**Background**
Prosthetic workshops and limb clinics order hands from a catalogue and build the forearm themselves. They need a left myoelectric hand of small adult size for daily use, with three working digits (index, middle, thumb) and a cosmetic glove that shows five fingers. The maker expects to sell 1,500 a year. It has machining, moulding, assembly and electronics test, and buys from casters, platers, gear cutters, heat treaters, sheet metal shops, spring makers, rubber and plastics moulders, and bearing and motor dealers.

**Goals**
- Pinch with at least 45 N at the fingertips over the whole opening.
- Open at least 85 mm between the tips, measured without the glove, and close fully within 1 s.
- Hold 3 kg at the fingertips with the motor off.
- With a flat battery, let the other hand prise the grip open with no more than 100 N.
- Turn by hand at the wrist through at least 300°, and stay put under the 3 kg.
- Factory cost below 400 US dollars with glove.

**Constraints**
- Mass up to 330 g without glove and battery.
- Closed length up to 140 mm from the underside of the wrist ring; palm up to 75 mm from back to thumb side and 55 mm across.
- The thumb tip must survive a sideways knock of 100 N.
- The forearm socket takes a standard 45 mm wrist ring, held by four radial M3 screws at 90°, 3.4 mm above its underside.
- The forearm supplies 7.4 V from a 750 mAh pack that cuts out at 2.8 A, and carries two electrodes, one to open and one to close. Its wiring ends in a coaxial plug with six contact rings on the wrist axis.
- Sweat, dust and splashes; no immersion.
- The glove covers at least 80 mm of the forearm, and a prosthetist can change it.

The designer's answer:

**What the hand must withstand**

1. **Loads.** 3 kg is 29.4 N. At the fingertips, 84 mm from the finger pivot, it asks 2.5 N m there. Held 36 mm off the wrist axis it twists the wrist with 1.1 N m, and with the hand level it tilts the wrist with about 3.2 N m. A 45 N pinch asks more of the drive: finger and thumb together close by up to 138 mm per radian of finger travel, so the knuckle needs 45 × 0.138 = 6.2 N m.

**One motor for three digits**

2. **Fingers as one, thumb by a link.** A second motor and reducer for the thumb would add 53 g and double the dearest bought parts. That would take the hand's estimated 298 g past the mass limit, and it works against the cost aim. So index and middle finger move as one about a pivot at x -27, z 62, and a 2 mm bronze link turns the thumb the other way about x 18, z 59. The link's cranks are 10 and 10.5 mm long. 42° at the fingers gives 40° at the thumb, and the sleeved tips part by 98 mm.

3. **Blades.** The two fingers are the same 4 mm blade of 6061 aluminium, laser-cut, 17 mm apart centre to centre. The thumb is milled in one piece with a 10.4 mm wide hub and a forked tail. A 100 N knock bends its blade just above the hub with 100 × 53 / (13.4 × 4² / 6) = about 150 MPa, below the alloy's yield of some 240. Clear silicone sleeves cover all three.

**Folding the drive into a palm**

4. **Motor across the palm, beside the reducer.** In line, motor (24 mm), lock (4.5), reducer (20) and spur wheel (4.3) make 52.8 mm. A 55 mm palm with 1.8 mm walls has 51.4 inside. Standing the motor toward the fingers would need a bevel pair. So motor and reducer lie side by side, their axes 19.3 mm apart, joined by a toothed belt, and the shell is about 49 mm across.

5. **Ratio and torque.** Belt 12:14, planetary 53:1, spur pair 13:47, pinion and sector 11:55 make 1,118:1. The motor gives 11.7 mN m at a 1.8 A limit, safely under the pack's 2.8 A. At an estimated 55% efficiency that is 11.7 × 1,118 × 0.55 = 7.2 N m at the knuckle, or 52 to 58 N of pinch. The motor's 10,500 rpm is 56°/s unloaded; 50°/s under way closes the hand in 0.84 s.

**Holding without current, yielding under force**

6. **Wrap-spring lock.** A self-locking worm would hold the grip too, but it passes less than half the power, and the pinch would fall below 26 N. Instead a ten-turn spring of 0.3 mm wire grips a hardened 12 mm drum between belt and reducer. The pulley that the belt drives squeezes it free; load from the fingers spreads it. It sits on the reducer's fast shaft, where the torque is small.

7. **Slip clutch.** A lock alone would put every blow into the reducer and leave a flat-battery grip shut. A greased bronze cone in the spur wheel, pressed by 530 N of disc springs, slips at 530 × 0.09 × (8.2 / sin 14.2° + 8.5) = 2.0 N m. A full grip needs about 1.6. Five to one, that is 10 N m at the knuckle, or 72 to 81 N to prise the tips apart, before friction in the gears. A slimmer cone of 12.5° would slip at 2.2: with that friction the tips would ask 99 N, which leaves nothing for the glove, and the reducer would see 0.61 N m against a peak rating of 0.6. Slackening the nut instead would take the springs off the flat of their curve, where wear costs more. The lock sees at most 2.0 / 3.62 / 53 = 10.4 mN m; it should hold 13 even when well greased, which is to be tested.

8. **Teeth and bearings.** 10 N m on the sector's 22 mm pitch radius is 455 N, so sector and pinion are case-hardened. The pinion shaft runs in a 685 ball bearing (estimated 195 N, static rating 280) and an HK0606 needle bearing (490 N of 1,200). The reducer's pinion has its own two bushes, so the reducer's shaft carries torque only.

9. **End of opening.** A sensor on the board reads a magnet in the middle finger, behind the clutch, so a slip doesn't upset it. The motor stops at 42°; a hardened pin in the sector's slot stops forced fingers at 44°.

**A wrist that slips on purpose**

10. **Friction, not clicks.** A ratchet would need a release that the other hand can find under the glove. Two acetal washers grip the ring's web under 260 N from a wave spring: 260 × 0.21 × 16.9 mm × 2 = 1.8 N m. At a 10 mm radius the same spring would give 1.1, with nothing to spare. The hand tilts only beyond 260 × 18.3 mm = 4.8 N m. A pin in a groove limits the turn to 340°.

11. **Wiring.** The contact socket sits in the hub and turns with the hand on the forearm's plug, so no wire twists. One 2.6 mm harness is clamped to the frame and runs past the reducer to a keyed plug on the board. Two motor leads cross behind the gears. No wire enters a digit.

**Frame, shell and glove**

12. **Frame.** A milled 6061 frame and a 3 mm side plate stand 12 mm apart on posts and carry the pivot pins, the pinion shaft, the motor and the reducer. Castings would still need every bore machined, and 1,500 a year would have to carry their tools.

13. **Covers.** Two ABS halves, 1.8 mm thick, are moulded without slides because every window opens at the seam. The glove is silicone: PVC is cheaper but stiffer, and stiffness costs grip. It is moulded with the digits 16° open, between the ends of travel, so it stretches both ways. Its cuff runs 92 mm down the forearm.

**Making**
- Milled 6061: frame, side plate, pinion bracket, thumb.
- Turned 6061: ring, hub, wrist nut, posts, spacer.
- Gears: turned or milled blanks, hobbed, hardened and ground.
- Bronze: turned bushes and clutch hub; laser-cut link and clutch disc.
- Moulded: shell halves, sleeves, glove.
- Other made parts: laser-cut fingers, friction washers and keyed washer; turned pivot pins, stud, lock drum, follower, pulleys and acetal bush; coiled lock spring; control board.
- Bought: motor, reducer, belt, bearings, disc springs, wave spring, dowels, screws, shims, contact socket, plugs and their sockets, magnet, clutch nut, belt washer, clips, cable clamp.

**Assembly and service**
1. Press drum, stop pin and ball bearing into the frame; bond in the pivot pins; screw the motor in loosely.
2. Add pinion shaft, posts, and thumb, link, sector and index finger as one group.
3. Close with the side plate, which carries the reducer.
4. Add spacer, middle finger, stud and tie screw, at 1.1 N m.
5. Fit the clutch, set on the bench, then the reducer's pinion and bracket.
6. Fit lock spring, pulley and belt; slide the motor back to tension it.
7. Fit board and hub, stack the wrist with picked shims, plug in and close the shell. The prosthetist screws the ring into the forearm socket, then pulls on the glove.

Two screws open the shell. With the belt off, its two screws out and its leads unplugged, the motor comes out past the side plate.

**Check against the brief**
- Pinch 45 N: met by calculation at 7.4 V, 52 N at the weakest point, without glove. The glove's resistance and a nearly flat pack, which may not drive the full 1.8 A, are to be tested.
- Opening 85 mm: met, 98 mm.
- Closing in 1 s: met without glove, 0.84 s; to be tested with it.
- 3 kg with motor off: met; 2.5 N m against 10 at the knuckle, or about 8.5 with a worn clutch. On top of a full grip it can come to 9.7, close to what a new clutch holds and above what a worn one does, which then gives a little. The 3 kg stays held, but the grip drops to 8.5 - 2.5 = 6.0 N m. How far the digits give is to be tested, and the wear at which the clutch nut must be set again is to be fixed before release.
- Prising open, 100 N: met by calculation without glove. The clutch alone asks up to 81 N, and the tenth that is lost between clutch and knuckle (1.44 N m of 1.6 in a full grip) makes it 81 / 0.9 = 90 N. That leaves 10 N for the glove and for sticking after a long rest, which is to be tested. So is a worn clutch in a full grip: it gives at about 8.5 N m at the knuckle, or 1.7 at the clutch against 1.6.
- Wrist: met without glove; 340°, 1.8 N m of twist against 1.1, and 4.8 of tilt against 3.2. Whether the glove slides on the forearm far enough for 300° is to be tested.
- Mass 330 g: met; planned at 270 g, and the parts add up to an estimated 298 g.
- Size: met; about 123 mm closed, palm shell about 64 by 49 mm.
- Thumb knock: to be tested; the blade is at about 150 MPa, not counting the sharp corner where it meets the hub, which needs a radius.
- Wrist ring, supply and plug: met; 45 mm across with four M3 holes at 90°, 3.4 mm up; 1.8 A for the motor and 0.025 for the electronics, against 2.8; six contact rings, two for power and four for the electrodes.
- Sweat and splashes: to be tested. There are no seals, and only the glove protects the slots.
- Glove cover 80 mm: met, 92 mm; it is only stretched on, so a prosthetist can change it.
- Cost: not costed, so 400 dollars isn't shown; the parts must be priced at 1,500 a year. One motor, a bought reducer and one blade for both fingers serve it.
- Daily use: not shown. The number of grips has to be asked of the buyers, and lock spring, clutch and motor run for it.

**Weak spots still open**
- When the clutch slips, the reducer sees up to 2.0 / 3.62 = 0.55 N m, close to its peak rating of 0.6. Friction in the gears should bring that to about 0.5, which is to be tested.
- The middle finger is driven only by the tie screw's clamp, estimated to hold 66 N on that fingertip. Prising asks up to 90, so a pull on that finger alone can shift it. It needs a pin to the sector, which isn't in the model yet.
- Wrist shims are picked for each hand, which costs assembly time.
- Open fingers that are forced back meet the stop pin without a buffer; 10 N m on the pin alone is 10 / 0.0115 = 870 N, which bends it with about 330 MPa. The clutch doesn't limit a harder push, so what pin, sector and fingers can take there must be worked out.

design.py (build123d, millimetres) builds the pieces and their assembly, and ends with product, the parts list, where each made piece names the folder of its shop programs. Its other words: bodies: what moves as one, the first standing still; joins: how the copies of a body hold; joints: a tree, each at 0 in the pose drawn; holds_by: the pair that keeps a setting, or hand, or load; stops: copies that meet at the end of a range; loops: pins that close a linkage; couples: gears, screws, belts and cables; cables: drawn only; order: each copy with the way it comes from, and how far; show: about six seconds of the product at work; stands: false if it is held, hung or bolted down; mounted: what a wall, door or bench holds; along: threaded on before the wire is fixed; beside: lies by the product; bends: pressed aside as the other moves; yearly: how many are made in a year; spec: the ratings, loads, sizes and flows of such a product; drives: what moves each axis; tools: tool points with their payload; unit: two parts of one bought reducer or screw. Part 1 of 3:

FILE: design.py
"""Myoelectric three-digit hand (left, small adult size) with a friction wrist, and its cosmetic glove.
z runs from the wrist to the fingertips, +x from the back of the hand to the thumb, +y across the knuckles from index to middle finger.
Flat outlines are lists of discs (x, y, radius), anticlockwise, with a band drawn round them; a negative radius is a hollow.
Turned outlines are lists of steps (diameter, end, chamfer at the start, chamfer at the end)."""

import functools
import math
from bisect import bisect
from itertools import accumulate

from build123d import *


def polar(radius, angle, about=(0, 0)):
    return about[0] + radius * math.cos(math.radians(angle)), about[1] + radius * math.sin(math.radians(angle))


def bearing_of(a, b):
    return math.degrees(math.atan2(b[1] - a[1], b[0] - a[0]))


# ---------------------------------------------------------------- Axes (x, z)
KNUCKLE = (-27, 62)
THUMB_PIVOT = (18, 59)
FINGER_OPEN, FINGER_RANGE, THUMB_RANGE, WRIST_RANGE = 42, 44, 42, 170  # the controller ends the opening short of the stop
PIVOT_D, PIN_PLAY, PRESS, BOND = 4, 0.04, 0.03, 0.02
BUSH_CLOSURE = 0.03  # a bush is reamed this much over, because pressing it in closes its bore by 0.02
PIVOT_COLLAR = (6, 0.8)

# ---------------------------------------------------------------- Drive: motor, belt 12:14, lock, planetary 53:1, spur 13:47, slip clutch, pinion and sector 11:55 = 1118:1
SECTOR_GEAR, PINION_GEAR = (0.8, 55, -0.4), (0.8, 11, 0.4)  # module, teeth, shift
WHEEL_GEAR, FIRST_GEAR = (0.5, 47, -0.3), (0.5, 13, 0.3)
BACKLASH = 0.04
REDUCER_RATIO = 53
BELT_PITCH, BELT_TEETH, BELT_W, BELT_T, BELT_Y = 2.032, 32, 3.2, 0.6, 15.5  # MXL
MOTOR_PULLEY_TEETH, LOCK_PULLEY_TEETH = 12, 14
GROOVE_FLANK, GROOVE_R, GROOVE_DEPTH = 20, 0.55, 0.8  # the flanks of the MXL tooth gap of ISO 5294; its floor is the cutter's round, and lies deeper
LOCK_FLANGE, BELT_WASHER = (13.6, 0.6), (3.7, 10, 0.5)  # the belt runs between these two
PINION_WAY, REDUCER_WAY, MOTOR_WAY = -38, -40, 213  # each axis as seen from the one before
PINION_AXIS = polar(SECTOR_GEAR[0] * (SECTOR_GEAR[1] + PINION_GEAR[1]) / 2, PINION_WAY, KNUCKLE)
REDUCER_AXIS = polar(WHEEL_GEAR[0] * (WHEEL_GEAR[1] + FIRST_GEAR[1]) / 2, REDUCER_WAY, PINION_AXIS)
MOTOR_AXIS = polar(BELT_PITCH * (BELT_TEETH - (MOTOR_PULLEY_TEETH + LOCK_PULLEY_TEETH) / 2) / 2, MOTOR_WAY, REDUCER_AXIS)
MOTOR_D, MOTOR_L, MOTOR_PILOT, MOTOR_FACE_Y, MOTOR_SHAFT_L = 17, 24, 6, 11.5, 7.4
MOTOR_SLIDE, MOTOR_PASSAGE, MOTOR_TRENCH = 0.4, 7.6, (17, 5.2, 1)  # the motor slides this far each way to tension the belt, and comes out with its pulley
REDUCER_D, REDUCER_L, REDUCER_PILOT, OUTPUT_L = 16, 20, 7, 7.2
FAST_SHAFT_D, FAST_FLAT, OUTPUT_D, OUTPUT_FLATS, FACE_SCREW_R = 2, 0.75, 3, 2.4, 6
SET_SCREW = (1.6, 2.5)
BEARING_BORE, BEARING_D, BEARING_W, BEARING_Y = 5, 11, 5, 0  # 685, in the frame: 195 N when the clutch slips, of its static 280
NEEDLE_BORE, NEEDLE_D, NEEDLE_W = 6, 10, 6  # HK0606, in the side plate: 490 N when the clutch slips, of its static 1200
BEARING_SEAT, NEEDLE_SEAT = BEARING_D - 0.008, NEEDLE_D - 0.02
SQUARE, SQUARE_PLAY, SQUARE_CORNERS, SQUARE_R = 4, 0.08, 5, 0.5
WHEEL_W, WHEEL_Y, WHEEL_L, WHEEL_BOSS_D, WHEEL_RECESS = 3.5, -14.3, 4.3, 19.2, 1.9
CLUTCH_Y, CLUTCH_D, CLUTCH_DISC_T = -12.2, 18, 0.8
CONE_D, CONE_ANGLE, CONE_GAP = 17, 14.2, 0.3  # at its large end; to the axis; between its small end and the disc
DISC_SPRING_BORE, DISC_SPRING_T, DISC_SPRING_RISE, DISC_SPRINGS = 8.2, 0.5, 0.15, 2  # free, each rises 0.6
CLUTCH_THREAD, CLUTCH_FLATS, CLUTCH_NUT = (8, 0.5, 2.6), 6.6, (10, 2)
FIRST_W, FIRST_JOURNAL, FIRST_BORE = 3.9, 4.5, (OUTPUT_D + 0.14, OUTPUT_FLATS + 0.12)
PINION_BUSH_D, PINION_BUSH_L = 6.5, 1.8
BRACKET_WAY, BRACKET_W, BRACKET_STEP, BRACKET_GAP, BRACKET_SCREW, BRACKET_DOWELS, BRACKET_DOWEL_D = -100, 10, 4.9, 4.1, (11.9, 0), [(7.4, 2.4), (7.4, -2.4)], 2.5
LOCK_Y, DRUM_BORE, DRUM_W = 9.2, 12, 4.5
DRUM_LIP, COIL_SHOULDER_D, COIL_FLOAT = (10.8, 0.6), 11.7, 0.15  # the coil lies between the drum's lip and the pulley's shoulder
WIRE_D, COIL_PITCH, COIL_TURNS, COIL_UNWOUND, TANG_R, TANG_BEND = 0.3, 0.32, 10, 170, 3.4, 1  # free, the coil is 0.6 larger than the drum
LUG_ANGLE, TANG_ANGLE, WINDOW_ANGLE, DOG_R, COLLAR_BORE = 30, 45, 60, 5.1, 6.5  # each tang has 0.7 of room on both sides

# ---------------------------------------------------------------- Digits, each about its pivot
DIGIT_T, DIGIT_Y = 4, 8.5
TIE, TIE_HOLE = (11, 13), 3.1
CRANK_WAY, CRANK_SLOT_W, CRANK_SLOT_TRAVEL = 38, 3.02, 0.15  # the finger takes the crank pin in a slot that points at the pivot
FINGER_CRANK, THUMB_CRANK = polar(10, CRANK_WAY), polar(10.5, -101)
FINGER_OUTLINE = [(0, 0, 7.5), (*TIE, 4.6), (25.7, 20, -10), (26.5, 33.7, -5), (45, 46.4, -5), (58.8, 56.8, 2.8), (43.6, 54, 3), (15.5, 38.5, 3)]
THUMB_ROOT = [(0, 0, 6), (*THUMB_CRANK, 4.2)]  # hub and tail
THUMB_W, THUMB_BORE, FORK_W, FORK_WAY = 10.4, 6.01, 2.2, -110  # the root's width, the bush's seat, and the slot for the link
THUMB_OUTLINE = [*THUMB_ROOT, (9, -10.5, -6), (8.2, 13.4, 8), (19, 38.8, 6), (21.4, 56.8, 2.3), (10, 41, -8)]
SLEEVE_WALL, SLEEVE_EDGE, SLEEVE_HOLE, SLEEVE_GRIP = 1.8, 1.6, 6, 0.3
FINGER_MOUTH = [(-15, -15, 0), (25, -15, 0), (25, 6, 0), (10, 8.5, -4.5), (-1, 1, 7.5), (-15, 12.5, 0)]
SPACER_RELIEF = [(-15, -15, 0), (25, -15, 0), (25, 9, 0), (*TIE, 6), (-15, -5, 0)]
THUMB_MOUTH = [(-15, -20, 0), (15, -20, 0), (15, -2, 0), (9.8, -1.4, 0), (-2, -1, 11.5), (-15, 13, 0)]
BEAD_R, BEAD_ANGLES, BEAD_W, BEAD_RISE = 12.1, (10, 90), 2, 0.7  # along the thumb sleeve's mouth
FLUTE, FLUTE_W, FLUTE_DEPTH = [(-0.5, 14), (14.3, 38.2), (41.5, 53.5)], 2.6, 0.7
BUSH_D, BUSH_FLANGE_D, BUSH_FLANGE_T = 6, 8, 0.45
SECTOR_T, SECTOR_Y, SECTOR_BOSS_H, SECTOR_HUB_D, SECTOR_TIE_D = 4, -0.25, 2.25, 9, 7
SECTOR_OUTLINE = [(0, 0, 5.5), (-5.2, -9, -4), (*polar(23, -88.4), 0), (*polar(28, -59), 0), (*polar(23, -29.5), 0), (19.8, -6.2, -3), (*TIE, SECTOR_TIE_D / 2)]
STOP_R, STOP_WAY, STOP_D, STOP_SLOT_W = 11.5, -24, 4, 4.4
MAGNET_AT, MAGNET_D, MAGNET_HOLE = polar(5.3, -110), 2, 2.05  # in the middle finger's root
LINK_T, LINK_Y, LINK_EYE_WALL, LINK_WAIST, CRANK_PIN_D = 2, -4.4, 1.5, 4.4, 3
LINK_PIN_D, LINK_PIN_L = 4, 10
SPACER_D = 11
STUD_NECK, STUD_D, STUD_L, STUD_EYE_D, STUD_EYE_MOUTH, STUD_EYE_AT, STUD_TAP = (4.6, 3.5), 6, 10, 3, 4.4, 6.8, 4.8

# ---------------------------------------------------------------- Frame and side plate: y of their faces, then outlines and holes in (x, z)
PLATE_OUT, PLATE_IN, PLATE_BOSS = -14, -11, -5.4
FRAME_IN, FRAME_WEB, FRAME_PAD, FRAME_OUT = 1, 6, 7.5, 14.5
FOOT_Z = 14.3
POSTS, POST_D, POST_SPIGOT = [(4, 47.8), (-18.5, 37)], 5.5, (4.5, 1)
FOOT_SCREWS, FOOT_DOWEL, FOOT_DOWEL_D = [(0.3, 11), (9, 8.5), (6, -10)], (5, 12), 2.5  # (x, y) on the hub
PEGS, PEG_D = [(-9.5, 59.3), (9, 52)], 3
CLAMP_SCREW = (11, 18.5)
FRAME_OUTLINE = [(-13, FOOT_Z, 0), (14, FOOT_Z, 0), (11, 22, 3), (16, 27.5, -3), (*REDUCER_AXIS, 9.7), (17, 46.5, -4), (*THUMB_PIVOT, 4), (2, 80, -20), (*KNUCKLE, 5), (-40, 39, -17.5), (*MOTOR_AXIS, 10)]
HOUSING_OUTLINE = [*FRAME_OUTLINE[:5], (-8, 39.5, -3.5), FRAME_OUTLINE[-1]]
PLATE_OUTLINE = [(-1.5, FOOT_Z, 0), (8.5, FOOT_Z, 0), (13.5, 23, -5), (*REDUCER_AXIS, 9.6), (19, 46, -4), (*THUMB_PIVOT, 4), (2, 80, -20), (*KNUCKLE, 5), (-40, 39, -17.5), (*POSTS[1], 3.7), (*MOTOR_AXIS, -9.2)]
PLATE_FOOT_TOP, PLATE_BOSS_D, NUT_RECESS = 26.9, 13.6, (12.6, 2.1)

# ---------------------------------------------------------------- Wrist
RING_D, RING_H, RING_BORE, RING_WEB = 45, 10, 37, (7.3, 9.3)  # the ring is the standard 45 mm wrist that a forearm socket is screwed to
RING_SCREWS, RING_SCREW_Z, RING_SCREW_WAY = 4, 3.4, 20
WRIST_GAP, WRIST_BUSH_D, WRIST_SEAT_D = 0.3, 20, 18
HUB_D, SPIGOT_D, SPIGOT_END, SPIGOT_FLATS, HUB_BORE = 40, 16, 0.4, 14.2, 9.5
NUT_THREAD, NUT_RELIEF = (14, 0.75), (12.8, 1.2)
WRIST_STOP_R, WRIST_STOP_WAY, WRIST_STOP_D, WRIST_GROOVE = 13, 200, 3, (3.5, 1.5)
FRICTION_BORE, FRICTION_D, FRICTION_T, KEYED_D, KEYED_T, KEYED_PLAY = 31, 36.6, 1, 36, 1.2, 0.2
WAVE_BORE, WAVE_D, WAVE_T = 22, 28, 2
NUT_D, NUT_GAP, NUT_HOLE_R, NUT_HOLE_D = 32, 0.2, 8.9, 2
SHIM, SHOULDER_GAP = (14.1, 20, 0.5), 0.6  # DIN 988 14 x 20; how far the hub's shoulder lies under the keyed washer
SOCKET_THREAD, SOCKET_FLANGE, SOCKET_SEAT_Z, SOCKET_RINGS = (10, 0.5, 4.5), (12, 0.8), 10.2, 6  # a coaxial socket, M10 x 0.5, in which the forearm's plug turns

# ---------------------------------------------------------------- Control board, in (x, z)
BOARD_T = 1
BOARD_OUTLINE = [(-24, 39, 1), (-6.5, 39, 1), (-1, 43.5, -4), (5, 48.5, 1), (5, 61.3, 1), (-17, 61.3, 1), (*KNUCKLE, -8), (-24, 52, 1)]
BOARD_SCREWS, BOARD_PAD_D = [(-21.8, 49.5), (-6, 58.5)], 5
HARNESS_SOCKET, MOTOR_SOCKET = (5.2, 54.8), (-20.5, 38.7)  # the middle of each mouth
HALL_SENSOR = (-19.8, 54.4)  # the finger's magnet comes nearer all the way as the hand opens: 1.5 to 5.5 mT

# ---------------------------------------------------------------- Shell: rows of (z, back, front, half width, fullness at the back, fullness at the front)
SHELL_WALL, SHELL_DRAFT = 1.8, 1.5
NECK_Z = RING_H + 0.5  # with its draft the rim stands 0.7 over the ring halfway round, where the gate's stub of 0.5 at the most stays clear of it
NEAR_ROWS = [(NECK_Z, -22.4, 22.4, 22.4, 2, 2), (20, -24.8, 22.9, 23, 2.1, 2.5), (32, -28, 23.6, 23.4, 2.3, 3.1), (44, -31.5, 24.5, 23.2, 2.7, 3.3), (50, -33.5, 25, 22.8, 3.1, 3.7),
             (55, -35.8, 25.4, 22.4, 3.5, 4.3), (63, -39.7, 26.2, 22.4, 3.8, 4.4), (68.5, -37, 24.5, 19.5, 3.8, 4), (70.2, -32, 19, 13, 3, 3), (70.5, -30, 17, 0, 3, 3)]
FAR_WIDTHS = [(22.4, 2, 2), (23.8, 3, 2), (25.2, 3, 2.1), (25.5, 2.9, 2.15), (25.5, 3, 2.15), (17, 5, 2), (18, 5, 2.8), (16, 4.5, 2.6), (9, 3, 2.6), (0, 3, 3)]
FAR_ROWS = [(*row[:3], *far) for row, far in zip(NEAR_ROWS, FAR_WIDTHS)]
CREST = [(-40, 1, 0), (-29, 1.5, 0), (-18, 4, 0.15), (-7, 7, 0.35), (4, -1, 0.3), (15, -2.5, 0.05), (26, -2.5, 0)]  # x, lift of the top, lean of the cheek
VALLEY, VALLEY_DEPTH, VALLEY_W = ((9, 64), (-3, 54)), 1.4, 3.5  # it sets the thumb's boss off from the near cheek
SEAM_W, SEAM_DEPTH = 0.5, 0.6
FINGER_WINDOW = [(-45, 62.4, 0), (-7, 65, 1), (-6, 85, 0), (-45, 85, 0)]
STUD_NOTCH = [(-27, 74, 0), (-15.5, 77, 10), (-11.3, 66.6, 0.6), (-3, 78, 0), (-27, 78, 0)]
THUMB_NOTCH = [(13, 52, 1), (35, 51, 0), (35, 80, 0), (12, 80, 0)]
FINGER_WINDOW_Y, STUD_NOTCH_Y, THUMB_NOTCH_Y = 12.8, 24, {-1: 13.5, 1: 0.8}
WINDOW_DRAFT, STUD_NOTCH_TRUE_Y, THUMB_NOTCH_TRUE_Y = 3, 16, 10  # the mould shuts steel on steel along the windows' edges; each notch has its outline this far from the seam
SHELL_SCREWS = [((6.9, 65.8), 90), ((19.6, 28.3), 0)]  # place, and the way to the wall
SHELL_BORE, SHELL_SEAT_Y, SHELL_BOSS_D, SHELL_PILOT = 4.2, 2.5, {-1: 6.8, 1: 4.4}, (1.6, 6.8)
SHELL_RIB = 1.2
SHELL_RIBS = {-1: [((-13, 59.3), (-6, 59.3)), ((6.5, 52), (12, 52)), ((0.5, 17.5), (6.5, 17.5))], 1: [((-19.5, 26), (-18.5, 30)), ((8, 21), (12.5, 21)), ((4.5, 44.3), (8.5, 44.3))]}
BACK_PEG, BACK_PEG_D = (-31, 50), 1.8

# ---------------------------------------------------------------- Glove: rows of (z, back, front, width to the thumb's side, to the little finger's, fullness on the thumb's side, at the far back, at the far front)
GLOVE_AT, GLOVE_TURN, GLOVE_WALL = (0, 120, 0), -8, 1.8
GLOVE_WRIST_Z, GLOVE_OPEN = 92, 16  # it is moulded round the hand, with the wrist face this far above the cuff, on its axis, and the digits this far open
FOREARM_ROWS = [(0, -32.5, 33.5, 34.5, 33.5, 2, 2, 2), (12, -32.5, 32, 34.5, 33.5, 2, 2, 2), (35, -30, 29, 32, 32, 2, 2, 2), (60, -28, 28.5, 30, 31.5, 2, 2, 2), (84, -27, 27.5, 28, 30.5, 2, 2, 2)]
PALM_ROWS = [(106, -26, 27.5, 26, 32, 2.3, 1.9, 2.1), (116, -28, 26.5, 25.5, 34.5, 3.1, 1.8, 1.9), (127, -32, 26.5, 25, 39, 3.6, 1.7, 1.7), (141, -36.5, 27.5, 25, 44, 3.9, 1.8, 1.4),
             (155, -42.5, 28.5, 24.5, 47.5, 4.1, 1.8, 1.4), (168, -42.5, 15.5, 24.5, 50.5, 3.8, 1.8, 1.2)]
GLOVE_ROOTS = [(-19, -37.5, -8, 176.5), (0, -36.5, -5.5, 179.5), (18.5, -30, -6, 179.5), (36, -28, -7.5, 175), (50, -24.5, -8, 171)]  # between the fingers: y, back, front, z
GLOVE_FINGERS = [  # rows of (x, y, z, half depth, half width), and the tip
    [(-21, -10, 184.5, 13, 9), (-13.5, -10, 202, 12, 8.5), (-3.5, -10, 212, 10.5, 8.5), (4.5, -10, 220.5, 9.5, 8), (18, -10, 229, 9.5, 8), (22.5, -10, 237.5, 6, 6.5), (23.5, -10, 242, 3, 4), (24.5, -10, 244.5)],
    [(-21, 9.5, 187, 11.5, 8.5), (-13, 9.5, 204, 11, 8), (-4, 9.5, 213, 10, 7.5), (4.5, 9.5, 221.5, 9, 7.5), (16.5, 9.5, 229.5, 8.5, 8), (21.5, 9.5, 237, 6.5, 6.5), (22.5, 9.5, 242, 3, 4), (23, 9.5, 245)],
    [(-18, 27.5, 185, 9.5, 8), (-12, 27.5, 198.5, 9.5, 7.5), (-5, 27.5, 207, 9.5, 7.5), (2, 27.5, 214.5, 8.5, 7), (12.5, 27.5, 222, 9, 7.5), (14.5, 27.5, 228.5, 6.5, 6.5), (15.5, 27.5, 232.5, 3, 4), (16.5, 27.5, 234.5)],
    [(-16, 44, 180, 8.5, 7), (-12, 44, 190, 7.5, 6.5), (-8, 44, 196.5, 7.5, 6), (-4.5, 44, 201.5, 6.5, 6), (4, 44, 208, 7, 6.5), (6.5, 44, 212, 5.5, 5.5), (8.5, 44, 216, 3, 3.5), (9, 44, 217.5)]]
GLOVE_THUMB = [(30, -8.5, 153.5, 15.5, 15), (37.5, -8.5, 161, 12.5, 11.5), (42.5, -8.5, 170.5, 10.5, 10.5), (46.5, -8.5, 178.5, 10, 10.5), (50, -8.5, 189.5, 9.5, 10.5),
               (52.5, -8.5, 196, 8, 10), (54.5, -8.5, 201, 6.5, 8.5), (55.5, -8.5, 205, 4, 5.5), (56, -8.5, 206.5)]
FINGER_NAIL_WAY, THUMB_NAIL_WAY = 180, -27
CREASE_W, CREASE_DEPTH, FINGER_CREASE_ROWS, THUMB_CREASE_ROWS = 2, 0.8, (0, 1, 3), (3,)
WRIST_CREASES, WRIST_CREASE_DEPTH = (94, 98), 0.4
# The room inside follows the hand, with z from the wrist face: 66 deep and 22 to the thumb's side at the knuckles, like the shell. Three pockets lie in the planes of the digits
# and hug the sleeves to their ends. The fingertips beyond them and the ring and little fingers are solid, and three ribs prop the edge of the palm against the far shell.
ROOM_ROWS = [(13, -24, 25, 24, 29, 2.2, 2, 2.1), (24, -26, 24, 23.5, 30, 2.7, 1.9, 1.7), (35, -29.5, 25, 23.5, 33, 3.3, 2, 1.6), (49, -34, 25.5, 23.5, 39.5, 3.7, 2, 1.5),
             (63, -40, 26, 22.5, 43, 4, 1.9, 1.4), (75, -40, 14, 22.5, 45, 3.8, 2.1, 1.3)]
ROOM_ROOTS = [(-18, -32.5, -9, 83), (0, -32, -6.5, 84.5), (17, -29.5, -7, 83.5), (31, -27.5, -8, 80.5), (42, -24, -10, 78)]
FINGER_POCKET = [(10, 24, 8, 5.5), (17.5, 36.5, 7.5, 4.5), (21, 40, 7, 4.5), (31.5, 47, 6, 4.5), (42, 53.5, 5.5, 4.5), (57.5, 57.5, 5.5, 4.5), (62.5, 57.5, 3, 3), (63.5, 58)]  # rows of (x, z, half depth, half width) about the pivot, and the tip
THUMB_POCKET = [(9.5, 4, 13, 12), (15, 15.5, 9, 8.5), (16.5, 25.5, 7, 5.5), (21.5, 37.5, 6.5, 4.5), (21, 46, 6, 4.5), (22, 57, 5, 4.5), (22, 60.5, 2.5, 2.5), (22, 61)]
PALM_RIBS, PALM_RIB_T, PALM_RIB = (-21, -11, -1), 3, [(25.5, 24), (31, 12), (60, 12), (60, 90), (17.5, 90), (17.5, 59), (25.5, 48)]  # x of each; outline in (y, z), with a lead-in for the shell


# ================================================================ Sketch helpers
def wrapped(discs, grow=0.0):
    """The face inside a band that is drawn taut round the discs."""
    discs, runs, edges = [(x, y, r + grow) for x, y, r in discs], [], []
    for a, b in zip(discs, discs[1:] + discs[:1]):
        way = bearing_of(a, b) - math.degrees(math.acos((a[2] - b[2]) / math.dist(a[:2], b[:2])))
        runs.append((way, polar(a[2], way, a), polar(b[2], way, b)))
    for disc, (before, _, arrive), (after, leave, end) in zip(discs, runs[-1:] + runs, runs):
        turn = (after - before) % 360 if disc[2] > 0 else -((before - after) % 360)
        if disc[2]:
            edges.append(Edge.make_three_point_arc(arrive, polar(disc[2], before + turn / 2, disc), leave))
        edges.append(Edge.make_line(leave, end))
    return Face(Wire(edges))


def stepped(start, *steps, bore=False):
    """The points (radius, z) of a turned outline or bore."""
    points, way = [], 1 if bore else -1
    for step in steps:
        d, end, first, last = (*step, 0, 0)[:4]
        points += [(d / 2 + way * first, start), (d / 2, start + first), (d / 2, end - last), (d / 2 + way * last, end)]
        start = end
    return [p for p, q in zip(points, [None, *points]) if q is None or math.dist(p, q) > 1e-6]


def half_section(outside, inside=None):
    inside = inside or [(0, outside[0][1]), (0, outside[-1][1])]
    return Face(Wire.make_polygon([(r, 0, z) for r, z in outside + inside[::-1]]))


def tip_d(gear):
    module, teeth, shift = gear
    return module * (teeth + 2 + 2 * shift)


def gear_face(gear):
    """Involute teeth of 20 degrees, one of them on +x."""
    module, teeth, shift = gear
    angle, pitch, tip = math.radians(20), module * teeth / 2, tip_d(gear) / 2
    base, root = pitch * math.cos(angle), tip - 2.25 * module
    involute = lambda r: math.tan(a := math.acos(min(base / r, 1))) - a
    half = lambda r: math.degrees((module * (math.pi / 2 + 2 * shift * math.tan(angle)) - BACKLASH) / (2 * pitch) + involute(pitch) - involute(r))
    low, edges = max(base, root), []
    for k in range(teeth):
        at = lambda r, hand: polar(r, 360 * k / teeth + hand * half(r))
        for hand in (-1, 1):
            edges.append(Edge.make_three_point_arc(at(low, hand), at(0.6 * low + 0.4 * tip, hand), at(tip, hand)))
            edges += [Edge.make_line(at(root, hand), at(low, hand))] if low > root else []
        edges.append(Edge.make_three_point_arc(at(tip, -1), at(tip, 0), at(tip, 1)))
        edges.append(Edge.make_three_point_arc(at(root, 1), polar(root, 360 * (k + 0.5) / teeth), polar(root, 360 * (k + 1) / teeth - half(root))))
    face = Face(Wire(edges))
    return face if face.normal_at().Z > 0 else -face


def meshed(turn, teeth, way, other_teeth):
    """How a gear stands that meshes, toward way, with one that is turned by turn."""
    return way + 180 - (0.5 - (way - turn) * teeth / 360 % 1) * 360 / other_teeth


def wedge(radius, angle):
    return Face(Wire([Edge.make_line((0, 0), polar(radius, -angle)), Edge.make_three_point_arc(polar(radius, -angle), (radius, 0), polar(radius, angle)), Edge.make_line(polar(radius, angle), (0, 0))]))


def arc_slot(radius, start, end, width):
    at = lambda r, a: polar(radius + r * width / 2, a)
    ends = [Edge.make_three_point_arc(at(-way, a), polar(width / 2, a - 90 * way, at(0, a)), at(way, a)) for a, way in ((start, 1), (end, -1))]
    face = Face(Wire([*ends, *(Edge.make_three_point_arc(at(r, start), at(r, (start + end) / 2), at(r, end)) for r in (1, -1))]))
    return face if face.normal_at().Z > 0 else -face


def slot_face(centre, way, travel, width):
    return wrapped([(*polar(end, way, centre), width / 2) for end in (-travel, travel)])


def double_flat(d, across):
    """A round with two flats, toward +x and -x."""
    x, y = across / 2, math.sqrt(d * d - across * across) / 2
    return Face(Wire([edge for k in (1, -1) for edge in (Edge.make_line((k * x, -k * y), (k * x, k * y)), Edge.make_three_point_arc((k * x, k * y), (0, k * d / 2), (-k * x, k * y)))]))


def side(y):
    """The plane of a side view at y: x to the thumb, its y up, its z toward the index side."""
    return Plane.XZ.offset(-y)


def near(point, y, turn=0):
    return Pos(point[0], y, point[1]) * Rot(90, 0, 0) * Rot(0, 0, turn)


def far(point, y, turn=0):
    return Pos(point[0], y, point[1]) * Rot(-90, 0, 0) * Rot(0, 0, -turn)


def moved(point, by):
    return point[0] + by[0], point[1] + by[1]


def led_in(d, depth, lead=0.3):
    """A hole with a lead-in, from z = 0 down: the tool for a reamed or bored seat."""
    return Solid.revolve(half_section([(d / 2, -depth), (d / 2, -lead), (d / 2 + lead, 0)]), 360, Axis.Z)


def drilled(d, depth, point_d):
    """A blind hole that ends in the point of its drill."""
    return Solid.revolve(Face(Wire.make_polygon([(0, 0, 0), (d / 2, 0, 0), (d / 2, 0, -depth), (point_d / 2, 0, -depth), (point_d / 2, 0, -depth - 0.6 * point_d), (0, 0, -depth - 0.9 * point_d)])), 360, Axis.Z)


# ================================================================ Wrist
RING_OUTSIDE = stepped(0, (RING_D, RING_H, 0.3, 0.3))
RING_INSIDE = stepped(0, (RING_BORE, RING_WEB[0], 0.4), (WRIST_SEAT_D, RING_WEB[1], 0, 0.3), (WRIST_BUSH_D + 0.4, RING_H), bore=True)
WRIST_GROOVE_ENDS = [WRIST_STOP_WAY + way * (WRIST_RANGE - math.degrees((WRIST_GROOVE[0] - WRIST_STOP_D) / 2 / WRIST_STOP_R)) for way in (-1, 1)]
RING_SCREW_WAYS = [RING_SCREW_WAY + 360 * k / RING_SCREWS for k in range(RING_SCREWS)]
RING_SCREW_PLACES = [Rot(0, 0, way) * Pos(RING_D / 2, 0, RING_SCREW_Z) * Rot(0, 90, 0) for way in RING_SCREW_WAYS]


def make_wrist_ring():
    with BuildPart() as ring:
        revolve(half_section(RING_OUTSIDE, RING_INSIDE), Axis.Z)
        extrude(Plane.XY.offset(RING_H) * arc_slot(WRIST_STOP_R, *WRIST_GROOVE_ENDS, WRIST_GROOVE[0]), -WRIST_GROOVE[1], mode=Mode.SUBTRACT)
        with Locations(*RING_SCREW_PLACES):
            Hole(3 / 2, depth=5)
    return ring.part


# The ring's web lies between two friction washers, which the wave spring presses with 260 N; beyond 4.8 N m of tilt the keyed washer lands on the nut's rim.
# The nut is run home on shims under the hub's shoulder, so it can't work loose. Washers, web and hub together stray by up to 0.36, so the shims are picked for each hand,
# 0.1 to 0.9 in steps of 0.05, from the measured height of the keyed washer above the shoulder. That leaves 0.15 to 0.25 over the rim, and the spring within 4% of its force.
HUB_Z, KEYED_Z = RING_H + WRIST_GAP, RING_WEB[0] - FRICTION_T - KEYED_T
SHOULDER_Z = KEYED_Z - SHOULDER_GAP
SPIGOT_THREAD_END, SOCKET_TAP_Z = SHOULDER_Z - NUT_RELIEF[1], SOCKET_SEAT_Z - SOCKET_THREAD[2] - 1.5
HUB_OUTSIDE = stepped(SPIGOT_END, (NUT_THREAD[0], SPIGOT_THREAD_END, 0.5), (NUT_RELIEF[0], SHOULDER_Z), (SPIGOT_D, HUB_Z, 0.15), (FRICTION_BORE - 0.2, RING_H + FRICTION_T, 0.2), (HUB_D, FOOT_Z, 0.3, 0.3))
HUB_INSIDE = stepped(SPIGOT_END, (HUB_BORE, SOCKET_SEAT_Z, 0.3), (SOCKET_FLANGE[0] + 0.4, FOOT_Z, 0, 0.8), bore=True)
FLATS_TOP = RING_WEB[0] - 0.3


def make_wrist_hub():
    with BuildPart() as hub:
        revolve(half_section(HUB_OUTSIDE, HUB_INSIDE), Axis.Z)
        with BuildSketch(Plane.XY.offset(SOCKET_TAP_Z)):
            Circle(SOCKET_THREAD[0] / 2)
        extrude(amount=SOCKET_SEAT_Z - SOCKET_TAP_Z, mode=Mode.SUBTRACT)
        with BuildSketch():
            with GridLocations(SPIGOT_FLATS + 4, 0, 2, 1):
                Rectangle(4, SPIGOT_D)
        extrude(amount=FLATS_TOP, mode=Mode.SUBTRACT)
        with Locations(*[Pos(*spot, HUB_Z) * Rot(180, 0, 0) for spot in FOOT_SCREWS]):
            CounterSinkHole(2.7 / 2, 5.7 / 2, counter_sink_angle=90)
        with Locations((*FOOT_DOWEL, FOOT_Z)):
            Hole((FOOT_DOWEL_D + 0.02) / 2)
        with Locations((*polar(WRIST_STOP_R, WRIST_STOP_WAY), FOOT_Z)):
            Hole((WRIST_STOP_D - 0.02) / 2)
    return hub.part


WRIST_BUSH_OUTSIDE = stepped(RING_WEB[0] + 0.1, (WRIST_SEAT_D - 0.05, RING_WEB[1], 0.3), (WRIST_BUSH_D, RING_H + 0.1))
WRIST_BUSH_INSIDE = stepped(RING_WEB[0] + 0.1, (SPIGOT_D + 0.1, RING_H + 0.1, 0, 0.4), bore=True)


def make_wrist_bush():
    with BuildPart() as bush:
        revolve(half_section(WRIST_BUSH_OUTSIDE, WRIST_BUSH_INSIDE), Axis.Z)
    return bush.part


def make_friction_washer():
    with BuildPart() as washer:
        with BuildSketch():
            Circle(FRICTION_D / 2)
            Circle(FRICTION_BORE / 2, mode=Mode.SUBTRACT)
        extrude(amount=FRICTION_T)
    return washer.part


def make_keyed_washer():
    with BuildPart() as washer:
        with BuildSketch():
            Circle(KEYED_D / 2)
            add(double_flat(SPIGOT_D + 0.4, SPIGOT_FLATS + KEYED_PLAY), mode=Mode.SUBTRACT)
        extrude(amount=KEYED_T)
    return washer.part


NUT_T, NUT_GROOVE, NUT_GROOVE_DEPTH = KEYED_Z - NUT_GAP - SPIGOT_END, (WAVE_BORE - 0.2, WAVE_D + 0.8), WAVE_T - NUT_GAP
NUT_OUTSIDE, SHIM_SEAT = stepped(0, (NUT_D, NUT_T, 0.3, 0.3)), SHOULDER_Z - SHIM[2] - SPIGOT_END


def nut_inside(bore):
    """The thread, and the recess that centres the shims."""
    return stepped(0, (bore, SHIM_SEAT), (SHIM[1] + 0.2, NUT_T), bore=True)


def make_wrist_nut():
    with BuildPart() as nut:
        revolve(half_section(NUT_OUTSIDE, nut_inside(NUT_THREAD[0])), Axis.Z)
        with BuildSketch(Plane.XY.offset(NUT_T)):
            Circle(NUT_GROOVE[1] / 2)
            Circle(NUT_GROOVE[0] / 2, mode=Mode.SUBTRACT)
        extrude(amount=-NUT_GROOVE_DEPTH, mode=Mode.SUBTRACT)  # the wave spring's seat
        with PolarLocations(NUT_HOLE_R, 2):
            Hole(NUT_HOLE_D / 2)  # for a pin spanner
    return nut.part


# ================================================================ Frame
STOP_PIN = polar(STOP_R, STOP_WAY, KNUCKLE)
MOTOR_SCREWS = [polar(FACE_SCREW_R, MOTOR_WAY + turn, MOTOR_AXIS) for turn in (90, -90)]
REDUCER_SCREWS = [polar(FACE_SCREW_R, BRACKET_WAY + turn, REDUCER_AXIS) for turn in (90, -90)]
BRACKET_SPOTS = [polar(across, BRACKET_WAY + 90, polar(along, BRACKET_WAY, REDUCER_AXIS)) for along, across in (BRACKET_SCREW, *BRACKET_DOWELS)]
FOOT_TAP, FOOT_DOWEL_DEPTH, CLAMP_TAP = 7, 5, 4.6
LIP_D, NEEDLE_LIP_D, LOCK_LIP_D, PILOT_DEPTH = 9, 8, 13, 1.2
MOTOR_SEAT_W, DRUM_END_Y = MOTOR_D + 0.1, LOCK_Y + DRUM_W


def motor_slot(width, centre=MOTOR_AXIS):
    return slot_face(centre, MOTOR_WAY, MOTOR_SLIDE, width)


def motor_trench():
    """The recess for the heads of the motor's screws, under the belt."""
    return slot_face(MOTOR_AXIS, MOTOR_WAY + 90, (MOTOR_TRENCH[0] - MOTOR_TRENCH[1]) / 2, MOTOR_TRENCH[1])


def make_frame():
    with BuildPart() as frame:
        extrude(side(FRAME_IN) * wrapped(FRAME_OUTLINE), FRAME_IN - FRAME_WEB)
        extrude(side(FRAME_WEB) * wrapped(HOUSING_OUTLINE), FRAME_WEB - FRAME_OUT)
        with BuildSketch(side(FRAME_WEB)):
            with Locations(*BOARD_SCREWS):
                Circle(BOARD_PAD_D / 2)
        extrude(amount=FRAME_WEB - FRAME_PAD)
        extrude(side(FRAME_IN) * motor_slot(MOTOR_SEAT_W), FRAME_IN - MOTOR_FACE_Y, mode=Mode.SUBTRACT)
        extrude(side(FRAME_IN) * motor_slot(MOTOR_SEAT_W + 0.6), -0.3, taper=45, mode=Mode.SUBTRACT)
        for face in (motor_slot(MOTOR_PASSAGE), *(motor_slot(2.2, spot) for spot in MOTOR_SCREWS)):
            extrude(side(FRAME_OUT) * face, FRAME_OUT - MOTOR_FACE_Y, mode=Mode.SUBTRACT)
        extrude(side(FRAME_OUT) * motor_trench(), MOTOR_TRENCH[2], mode=Mode.SUBTRACT)
        seats = [(REDUCER_AXIS, REDUCER_D, DRUM_END_Y), (PINION_AXIS, BEARING_SEAT, BEARING_Y + BEARING_W), (KNUCKLE, PIVOT_D, FRAME_OUT),
                 (THUMB_PIVOT, PIVOT_D, FRAME_OUT), (STOP_PIN, STOP_D - 0.02, FRAME_OUT)]
        add([near(spot, FRAME_IN) * led_in(d, floor - FRAME_IN) for spot, d, floor in seats], mode=Mode.SUBTRACT)
        for spot, d in ((REDUCER_AXIS, LOCK_LIP_D), (PINION_AXIS, LIP_D), *((spot, 2) for spot in BOARD_SCREWS)):
            with Locations(near(spot, FRAME_IN)):
                Hole(d / 2)
        with Locations(*[near(spot, FRAME_IN) for spot in POSTS]):
            CounterBoreHole(2.5 / 2, POST_SPIGOT[0] / 2, POST_SPIGOT[1] + 0.1)
        with Locations(near(CLAMP_SCREW, FRAME_IN)):
            add(drilled(2, CLAMP_TAP, 1.6), mode=Mode.SUBTRACT)
        with Locations(*[Pos(*spot, FOOT_Z) * Rot(180, 0, 0) for spot in FOOT_SCREWS[:2]]):
            add(drilled(2.5, FOOT_TAP, 2.05), mode=Mode.SUBTRACT)
        with Locations(Pos(*FOOT_DOWEL, FOOT_Z) * Rot(180, 0, 0)):
            add(drilled(FOOT_DOWEL_D - 0.02, FOOT_DOWEL_DEPTH, 2.35), mode=Mode.SUBTRACT)
    return frame.part


def plate_foot():
    with BuildSketch(mode=Mode.PRIVATE) as foot:
        with Locations((0, PLATE_FOOT_TOP)):
            Rectangle(40, 20, align=(Align.CENTER, Align.MAX))
        add(wrapped(PLATE_OUTLINE), mode=Mode.INTERSECT)
    return foot.sketch


def make_side_plate():
    with BuildPart() as plate:
        with BuildSketch(side(PLATE_IN)):
            add(plate_foot())
            with Locations(PINION_AXIS):
                Circle(PLATE_BOSS_D / 2)
        extrude(amount=PLATE_IN - PLATE_BOSS)
        extrude(side(PLATE_IN) * wrapped(PLATE_OUTLINE), PLATE_IN - PLATE_OUT)
        add([far(PINION_AXIS, PLATE_BOSS) * led_in(NEEDLE_SEAT, NEEDLE_W), far(REDUCER_AXIS, PLATE_IN) * led_in(REDUCER_PILOT, PILOT_DEPTH)], mode=Mode.SUBTRACT)
        add([far(spot, PLATE_IN) * led_in(d, 4) for spot, d in ((KNUCKLE, PIVOT_D), (THUMB_PIVOT, PIVOT_D), (STOP_PIN, STOP_D + 0.02))], mode=Mode.SUBTRACT)
        add([near(spot, PLATE_OUT) * led_in(d, 3) for spots, d in ((PEGS, PEG_D + 0.1), (BRACKET_SPOTS[1:], BRACKET_DOWEL_D - 0.02)) for spot in spots], mode=Mode.SUBTRACT)
        with Locations(near(PINION_AXIS, PLATE_OUT)):
            CounterBoreHole(NEEDLE_LIP_D / 2, NUT_RECESS[0] / 2, NUT_RECESS[1])  # the clutch's nut turns in the recess
        for spot, d in ((REDUCER_AXIS, PINION_BUSH_D), (BRACKET_SPOTS[0], 2.5)):
            with Locations(near(spot, PLATE_OUT)):
                Hole(d / 2)
        for spots, hole, head in ((POSTS, 2.7, 5.7), (REDUCER_SCREWS, 2.2, 4.6)):
            with Locations(*[near(spot, PLATE_OUT) for spot in spots]):
                CounterSinkHole(hole / 2, head / 2, counter_sink_angle=90)
        with Locations(Pos(*FOOT_SCREWS[2], FOOT_Z) * Rot(180, 0, 0)):
            add(drilled(2.5, FOOT_TAP, 2.05), mode=Mode.SUBTRACT)
    return plate.part


BRACKET_T = BRACKET_GAP + PINION_BUSH_L
BRACKET_OUTLINE = [(0, 0, BRACKET_W / 2), (*BRACKET_SCREW, BRACKET_W / 2)]


def make_pinion_bracket():
    """It stands on z = 0 and reaches over the reducer's pinion, whose outer bush it holds."""
    with BuildPart() as bracket:
        extrude(wrapped(BRACKET_OUTLINE), BRACKET_T)
        with Locations((BRACKET_STEP, 0, 0)):
            Box(2 * BRACKET_W, 2 * BRACKET_W, BRACKET_GAP, align=(Align.MAX, Align.CENTER, Align.MIN), mode=Mode.SUBTRACT)
        add(Pos(0, 0, BRACKET_GAP) * Rot(180, 0, 0) * led_in(PINION_BUSH_D, PINION_BUSH_L, 0.2), mode=Mode.SUBTRACT)
        add([Pos(*spot, 0) * Rot(180, 0, 0) * led_in(BRACKET_DOWEL_D + 0.02, BRACKET_T) for spot in BRACKET_DOWELS], mode=Mode.SUBTRACT)
        with Locations((*BRACKET_SCREW, BRACKET_T)):
            CounterSinkHole(2.7 / 2, 5.7 / 2, counter_sink_angle=90)
    return bracket.part


PINION_BUSH_OUTSIDE = stepped(0, (PINION_BUSH_D + PRESS, PINION_BUSH_L, 0.2, 0.2))
PINION_BUSH_INSIDE = stepped(0, (FIRST_JOURNAL + BUSH_CLOSURE, PINION_BUSH_L, 0.15, 0.15), bore=True)


def make_pinion_bush():
    with BuildPart() as bush:
        revolve(half_section(PINION_BUSH_OUTSIDE, PINION_BUSH_INSIDE), Axis.Z)
    return bush.part


POST_L = FRAME_IN - PLATE_IN
POST_OUTSIDE = stepped(0, (POST_D, POST_L, 0.2), (POST_SPIGOT[0] - 0.04, POST_L + POST_SPIGOT[1], 0, 0.3))
POST_INSIDE = stepped(0, (2.7, POST_L + POST_SPIGOT[1]), bore=True)


def make_frame_post():
    with BuildPart() as post:
        revolve(half_section(POST_OUTSIDE, POST_INSIDE), Axis.Z)
    return post.part


COLLAR_Y = FRAME_IN - PIVOT_COLLAR[1]
KNUCKLE_PIN_END, THUMB_PIN_END = DIGIT_Y + DIGIT_T / 2 + BUSH_FLANGE_T + 0.5, FRAME_WEB


def pivot_outline(end, stock=0.0):
    """A pin whose z is the hand's y. Its collar, between two grinding reliefs, stops on the frame and is the thrust face of the long bush."""
    d, lead = PIVOT_D - PIN_PLAY + 2 * stock, 0.4 + stock
    return stepped(PLATE_OUT, (d, COLLAR_Y - 0.6, lead), (3.6, COLLAR_Y), (PIVOT_COLLAR[0], FRAME_IN), (3.6, FRAME_IN + 0.6), (d, end, 0, lead))


def make_knuckle_pin():
    with BuildPart() as pin:
        revolve(half_section(pivot_outline(KNUCKLE_PIN_END)), Axis.Z)
    return pin.part


def make_thumb_pin():
    with BuildPart() as pin:
        revolve(half_section(pivot_outline(THUMB_PIN_END)), Axis.Z)
    return pin.part


# ================================================================ Digits
def crank_slot():
    return slot_face(FINGER_CRANK, CRANK_WAY, CRANK_SLOT_TRAVEL, CRANK_SLOT_W)


def make_finger():
    """The bush locates it on the sector, and the crank pin only clocks it: the slot's flanks pass the torque, and its length takes up the 0.06 by which the two holes' distance strays.
    Along the slot the sector alone holds the pin, which is hardened: a thumb that is forced back puts all that the clutch passes through it."""
    with BuildPart() as finger:
        extrude(wrapped(FINGER_OUTLINE), DIGIT_T / 2, both=True)
        add([Rot(turn, 0, 0) * Pos(0, 0, DIGIT_T / 2) * led_in(BUSH_D, DIGIT_T) for turn in (0, 180)], mode=Mode.SUBTRACT)
        with Locations(TIE):
            Hole(TIE_HOLE / 2)
        extrude(crank_slot(), DIGIT_T / 2, both=True, mode=Mode.SUBTRACT)
        with Locations(MAGNET_AT):
            Hole(MAGNET_HOLE / 2)
    return finger.part


THUMB_BACK = DIGIT_T / 2 - THUMB_W


def make_thumb():
    """Blade, hub and forked tail are one piece. 
    The link's pin is pressed into both cheeks, and bears on them with 36 MPa when the clutch slips."""
    with BuildPart() as thumb:
        extrude(wrapped(THUMB_OUTLINE), DIGIT_T / 2, both=True)
        extrude(Plane.XY.offset(THUMB_BACK) * wrapped(THUMB_ROOT), THUMB_W - DIGIT_T)
        with Locations(Rot(0, 0, FORK_WAY) * Pos(THUMB_ROOT[0][2], 0, -DIGIT_T / 2)):
            Box(2 * THUMB_W, 2 * THUMB_W, FORK_W, align=(Align.MIN, Align.CENTER, Align.MAX), mode=Mode.SUBTRACT)
        add([Pos(*spot, DIGIT_T / 2) * led_in(d, THUMB_W) for spot, d in (((0, 0), THUMB_BORE), (THUMB_CRANK, LINK_PIN_D - 0.02))], mode=Mode.SUBTRACT)
    return thumb.part


def sleeve_body(outline):
    with BuildPart(mode=Mode.PRIVATE) as body:
        extrude(wrapped(outline, SLEEVE_WALL), DIGIT_T / 2 + SLEEVE_WALL, both=True)
        fillet(body.faces().filter_by(Plane.XY).edges(), SLEEVE_EDGE)
    return body.part


def finger_sleeve(outer):
    """outer is the z side that faces away from the other finger."""
    face = outer * (DIGIT_T / 2 + SLEEVE_WALL)
    with BuildPart() as sleeve:
        add(sleeve_body(FINGER_OUTLINE))
        extrude(wrapped(FINGER_OUTLINE, -SLEEVE_GRIP), DIGIT_T / 2 - SLEEVE_GRIP, both=True, mode=Mode.SUBTRACT)
        extrude(wrapped(FINGER_MOUTH), DIGIT_T, both=True, mode=Mode.SUBTRACT)
        extrude(Plane.XY.offset(-outer * (DIGIT_T / 2 - SLEEVE_GRIP - 0.2)) * wrapped(SPACER_RELIEF), -outer * DIGIT_T, mode=Mode.SUBTRACT)
        with BuildSketch():
            with Locations(TIE):
                Circle(SLEEVE_HOLE / 2)
        extrude(amount=face, mode=Mode.SUBTRACT)
        flute = [(*FLUTE[0], FLUTE_W / 2), (*FLUTE[1], FLUTE_W / 2), (*FLUTE[2], FLUTE_W / 2)]
        extrude([Plane.XY.offset(face) * wrapped(pair) for pair in (flute[:2], flute[1:])], -outer * FLUTE_DEPTH, mode=Mode.SUBTRACT)
    return sleeve.part


def make_index_sleeve():
    return finger_sleeve(1)


def make_middle_sleeve():
    with BuildPart() as sleeve:
        add(mirror(make_index_sleeve(), Plane.XY, mode=Mode.PRIVATE))
    return sleeve.part


def make_thumb_sleeve():
    with BuildPart() as sleeve:
        extrude(Pos(*THUMB_MOUTH[4][:2]) * arc_slot(BEAD_R, *BEAD_ANGLES, BEAD_W), DIGIT_T / 2 + SLEEVE_WALL + BEAD_RISE, both=True)
        fillet(sleeve.faces().filter_by(Plane.XY).edges(), BEAD_RISE)
        add(sleeve_body(THUMB_OUTLINE))
        extrude(wrapped(THUMB_OUTLINE, -SLEEVE_GRIP), DIGIT_T / 2 - SLEEVE_GRIP, both=True, mode=Mode.SUBTRACT)
        extrude(wrapped(THUMB_MOUTH), DIGIT_T, both=True, mode=Mode.SUBTRACT)
    return sleeve.part


def bush_outlines(length):
    return stepped(-BUSH_FLANGE_T, (BUSH_FLANGE_D, 0), (BUSH_D + PRESS, length, 0, 0.3)), stepped(-BUSH_FLANGE_T, (PIVOT_D + BUSH_CLOSURE, length, 0.3, 0.3), bore=True)


# The long bush alone locates its digits, with 0.15 of play between side plate and collar. The middle finger stands 0.5 clear of the frame.
LONG_BUSH_L, SHORT_BUSH_L = COLLAR_Y - 0.1 + DIGIT_Y + DIGIT_T / 2, DIGIT_T


def make_long_bush():
    with BuildPart() as bush:
        revolve(half_section(*bush_outlines(LONG_BUSH_L)), Axis.Z)
    return bush.part


def make_short_bush():
    with BuildPart() as bush:
        revolve(half_section(*bush_outlines(SHORT_BUSH_L)), Axis.Z)
    return bush.part


SPACER_L = DIGIT_Y - DIGIT_T / 2 - SECTOR_Y
SPACER_OUTSIDE, SPACER_INSIDE = stepped(0, (SPACER_D, SPACER_L, 0.3, 0.3)), stepped(0, (TIE_HOLE, SPACER_L, 0.3, 0.3), bore=True)

def make_finger_spacer():
    with BuildPart() as spacer:
        revolve(half_section(SPACER_OUTSIDE, SPACER_INSIDE), Axis.Z)
    return spacer.part


STUD_OUTSIDE, STUD_DOME = stepped(0, STUD_NECK, (STUD_D, STUD_L, 0.7)), 2


def make_knuckle_stud():
    with BuildPart() as stud:
        revolve(half_section(STUD_OUTSIDE), Axis.Z)
        fillet(stud.edges().sort_by(Axis.Z)[-1], STUD_DOME)
        with Locations(Rot(180, 0, 0)):
            add(drilled(3, STUD_TAP, 2.5), mode=Mode.SUBTRACT)  # M3
        with Locations(*[Pos(way * STUD_D / 2, 0, STUD_EYE_AT) * Rot(0, way * 90, 0) for way in (1, -1)]):
            CounterSinkHole(STUD_EYE_D / 2, STUD_EYE_MOUTH / 2, counter_sink_angle=90)  # a tommy bar in this eye holds it while the tie screw is tightened
    return stud.part


LINK_ENDS = moved(KNUCKLE, FINGER_CRANK), moved(THUMB_PIVOT, THUMB_CRANK)
LINK_L = math.dist(*LINK_ENDS)
LINK_EYES = [(0, CRANK_PIN_D + 0.03), (LINK_L, LINK_PIN_D + 0.03)]


def make_link():
    with BuildPart() as link:
        waist = [(x, way * (LINK_WAIST / 2 + 8), -8) for way, xs in ((-1, (6.5, LINK_L - 7.5)), (1, (LINK_L - 7.5, 6.5))) for x in xs]
        first, second = ((x, 0, d / 2 + LINK_EYE_WALL) for x, d in LINK_EYES)
        extrude(wrapped([first, *waist[:2], second, *waist[2:]]), LINK_T)
        for x, d in LINK_EYES:
            with Locations((x, 0)):
                Hole(d / 2)
    return link.part


# ================================================================ Gears
# The slot's round end meets the hardened stop pin only when the open fingers are forced back: 870 N as the clutch slips, 330 MPa of bending in the pin.
STOP_SLOT_ENDS = STOP_WAY - FINGER_RANGE + math.degrees((STOP_SLOT_W - STOP_D) / 2 / STOP_R), STOP_WAY + 2


def make_sector():
    with BuildPart() as sector:
        with BuildSketch():
            add(wrapped(SECTOR_OUTLINE))
            add(gear_face(SECTOR_GEAR), mode=Mode.INTERSECT)
            add(arc_slot(STOP_R, *STOP_SLOT_ENDS, STOP_SLOT_W), mode=Mode.SUBTRACT)
        extrude(amount=SECTOR_T)
        with BuildSketch(Plane.XY.offset(SECTOR_T)):
            Circle(SECTOR_HUB_D / 2)
            with Locations(TIE):
                Circle(SECTOR_TIE_D / 2)
        extrude(amount=SECTOR_BOSS_H)
        add([Pos(0, 0, SECTOR_T + SECTOR_BOSS_H) * led_in(BUSH_D, 8), Pos(*FINGER_CRANK, SECTOR_T) * led_in(CRANK_PIN_D - 0.02, 8)], mode=Mode.SUBTRACT)
        with Locations(TIE):
            Hole(TIE_HOLE / 2)
    return sector.part


# The clutch hub's z runs from its inner end toward the near shell: nut, disc springs, keyed disc, and the cone on which the wheel sits.
WHEEL_Z = CLUTCH_Y - WHEEL_Y
CLUTCH_L, DISC_Z = WHEEL_Z + WHEEL_L, WHEEL_Z + WHEEL_RECESS - CLUTCH_DISC_T

# The pinion shaft's z runs from its far end toward the wheel.
SHAFT_Y = BEARING_Y + BEARING_W
SHAFT_TEETH = BEARING_W + 0.25, BEARING_W + 4.5
SHAFT_SHOULDERS = BEARING_W + 0.02, SHAFT_Y - PLATE_BOSS - 0.2
SHAFT_SQUARE = SHAFT_Y - CLUTCH_Y, SHAFT_Y - CLUTCH_Y + CLUTCH_L + 0.05
JOURNAL_D, SHOULDER_D, RELIEF = (BEARING_BORE + 0.008, NEEDLE_BORE), (6.6, 7.2), (0.3, 0.6)  # m5 and h5


def shaft_outline(stock=0.0):
    ball, needle = (d + 2 * stock for d in JOURNAL_D)
    return stepped(0, (ball, SHAFT_SHOULDERS[0] - RELIEF[1], 0.3 + stock), (BEARING_BORE - RELIEF[0], SHAFT_SHOULDERS[0]), (SHOULDER_D[0], SHAFT_TEETH[0]), (tip_d(PINION_GEAR), SHAFT_TEETH[1]),
                   (SHOULDER_D[1], SHAFT_SHOULDERS[1]), (NEEDLE_BORE - RELIEF[0], SHAFT_SHOULDERS[1] + RELIEF[1]), (needle, SHAFT_SQUARE[0], 0, 0.3 + stock),
                   (SQUARE_CORNERS, SHAFT_SQUARE[1], 0, 0.25), (2.3, SHAFT_SQUARE[1] + 0.65), (3.4, SHAFT_SQUARE[1] + 1.4, 0, 0.2))


def make_pinion_shaft():
    with BuildPart() as shaft:
        revolve(half_section(shaft_outline()), Axis.Z)
        extrude(gear_face(PINION_GEAR), SHAFT_SQUARE[1] + 2, mode=Mode.INTERSECT)
        with BuildSketch(Plane.XY.offset(SHAFT_SQUARE[0])):
            Circle(NEEDLE_BORE)
            Rectangle(SQUARE - SQUARE_PLAY, SQUARE - SQUARE_PLAY, mode=Mode.SUBTRACT)
        extrude(amount=2 * CLUTCH_L, mode=Mode.SUBTRACT)
    return shaft.part


def cone_r(z):
    """The radius of the clutch's cone at a height in the wheel."""
    return CONE_D / 2 - (WHEEL_L - z) * math.tan(math.radians(CONE_ANGLE))


WHEEL_OUTSIDE = stepped(0, (tip_d(WHEEL_GEAR), WHEEL_W), (WHEEL_BOSS_D, WHEEL_L, 0, 0.2))


def wheel_inside(stock=0.0):
    """The recess for disc and springs, whose floor is one friction face, and the cone, which is the other."""
    floor = WHEEL_RECESS - stock
    return [*stepped(0, (CLUTCH_D + 0.6, floor, 0.3), bore=True), *((cone_r(z) - stock, z) for z in (floor, WHEEL_L))]


def make_spur_wheel():
    with BuildPart() as wheel:
        revolve(half_section(WHEEL_OUTSIDE, wheel_inside()), Axis.Z)
        extrude(gear_face(WHEEL_GEAR), WHEEL_L, mode=Mode.INTERSECT)
    return wheel.part


# The slip clutch is a cone that runs in the gears' grease, bronze on ground steel: 530 N x friction 0.09 x (8.2 / sin 14.2 + 8.5 at the disc) = 2.0 N m.
# It is greased, slipped ten turns to bed it, and then set to that on the bench; a full grip brings 1.6. The springs work on the flat of their curve: 0.05 of wear takes 4% off,
CONE_Z, CONE_LAND = WHEEL_RECESS + CONE_GAP, 0.2
CLUTCH_FLATS_TOP = WHEEL_Z + CONE_Z - 0.1
CLUTCH_HUB_OUTSIDE = [*stepped(0, (CLUTCH_THREAD[0], WHEEL_Z + CONE_Z, 0.35)), (cone_r(CONE_Z), WHEEL_Z + CONE_Z), *stepped(CLUTCH_L - CONE_LAND, (2 * cone_r(WHEEL_L - CONE_LAND), CLUTCH_L))]
CLUTCH_DISC_BORE = CLUTCH_THREAD[0] + 0.1, CLUTCH_FLATS + 0.04


def make_clutch_hub():
    with BuildPart() as hub:
        revolve(half_section(CLUTCH_HUB_OUTSIDE), Axis.Z)
        with BuildSketch():
            with GridLocations(CLUTCH_FLATS + 4, 0, 2, 1):
                Rectangle(4, CLUTCH_THREAD[0])
        extrude(amount=CLUTCH_FLATS_TOP, mode=Mode.SUBTRACT)
        with BuildSketch():
            RectangleRounded(SQUARE, SQUARE, SQUARE_R)
        extrude(amount=CLUTCH_L, mode=Mode.SUBTRACT)
    return hub.part


def make_clutch_disc(stock=0.0):
    with BuildPart() as disc:
        with BuildSketch():
            Circle(CLUTCH_D / 2)
            add(double_flat(*(size - 2 * stock for size in CLUTCH_DISC_BORE)), mode=Mode.SUBTRACT)
        extrude(amount=CLUTCH_DISC_T)
    return disc.part


FIRST_TEETH = [PINION_BUSH_L + (BRACKET_GAP + way * FIRST_W) / 2 for way in (-1, 1)]
FIRST_L = BRACKET_GAP + 2 * PINION_BUSH_L


def first_outline(stock=0.0):
    journal = FIRST_JOURNAL - PIN_PLAY + 2 * stock
    return stepped(0, (journal, FIRST_TEETH[0], 0.15 + stock), (tip_d(FIRST_GEAR), FIRST_TEETH[1]), (journal, FIRST_L, 0, 0.15 + stock))


def make_reducer_pinion():
    """It runs in a bush at each end and sits loosely on two flats, so the reducer's shaft carries torque only."""
    with BuildPart() as pinion:
        revolve(half_section(first_outline()), Axis.Z)
        with BuildSketch():
            add(gear_face(FIRST_GEAR))
            add(double_flat(*FIRST_BORE), mode=Mode.SUBTRACT)
        extrude(amount=FIRST_L, mode=Mode.INTERSECT)
    return pinion.part


# ================================================================ Lock and belt
def drum_outlines(stock=0.0):
    return stepped(0, (REDUCER_D + PRESS + 2 * stock, DRUM_W, 0.3, 0.4)), stepped(0, DRUM_LIP, (DRUM_BORE - 2 * stock, DRUM_W, 0, 0.3), bore=True)


def make_lock_drum():
    with BuildPart() as drum:
        revolve(half_section(*drum_outlines()), Axis.Z)
    return drum.part


COIL_R = (DRUM_BORE - WIRE_D) / 2
TANG_LEAN = math.degrees(math.asin(TANG_BEND / (COIL_R - TANG_BEND)))
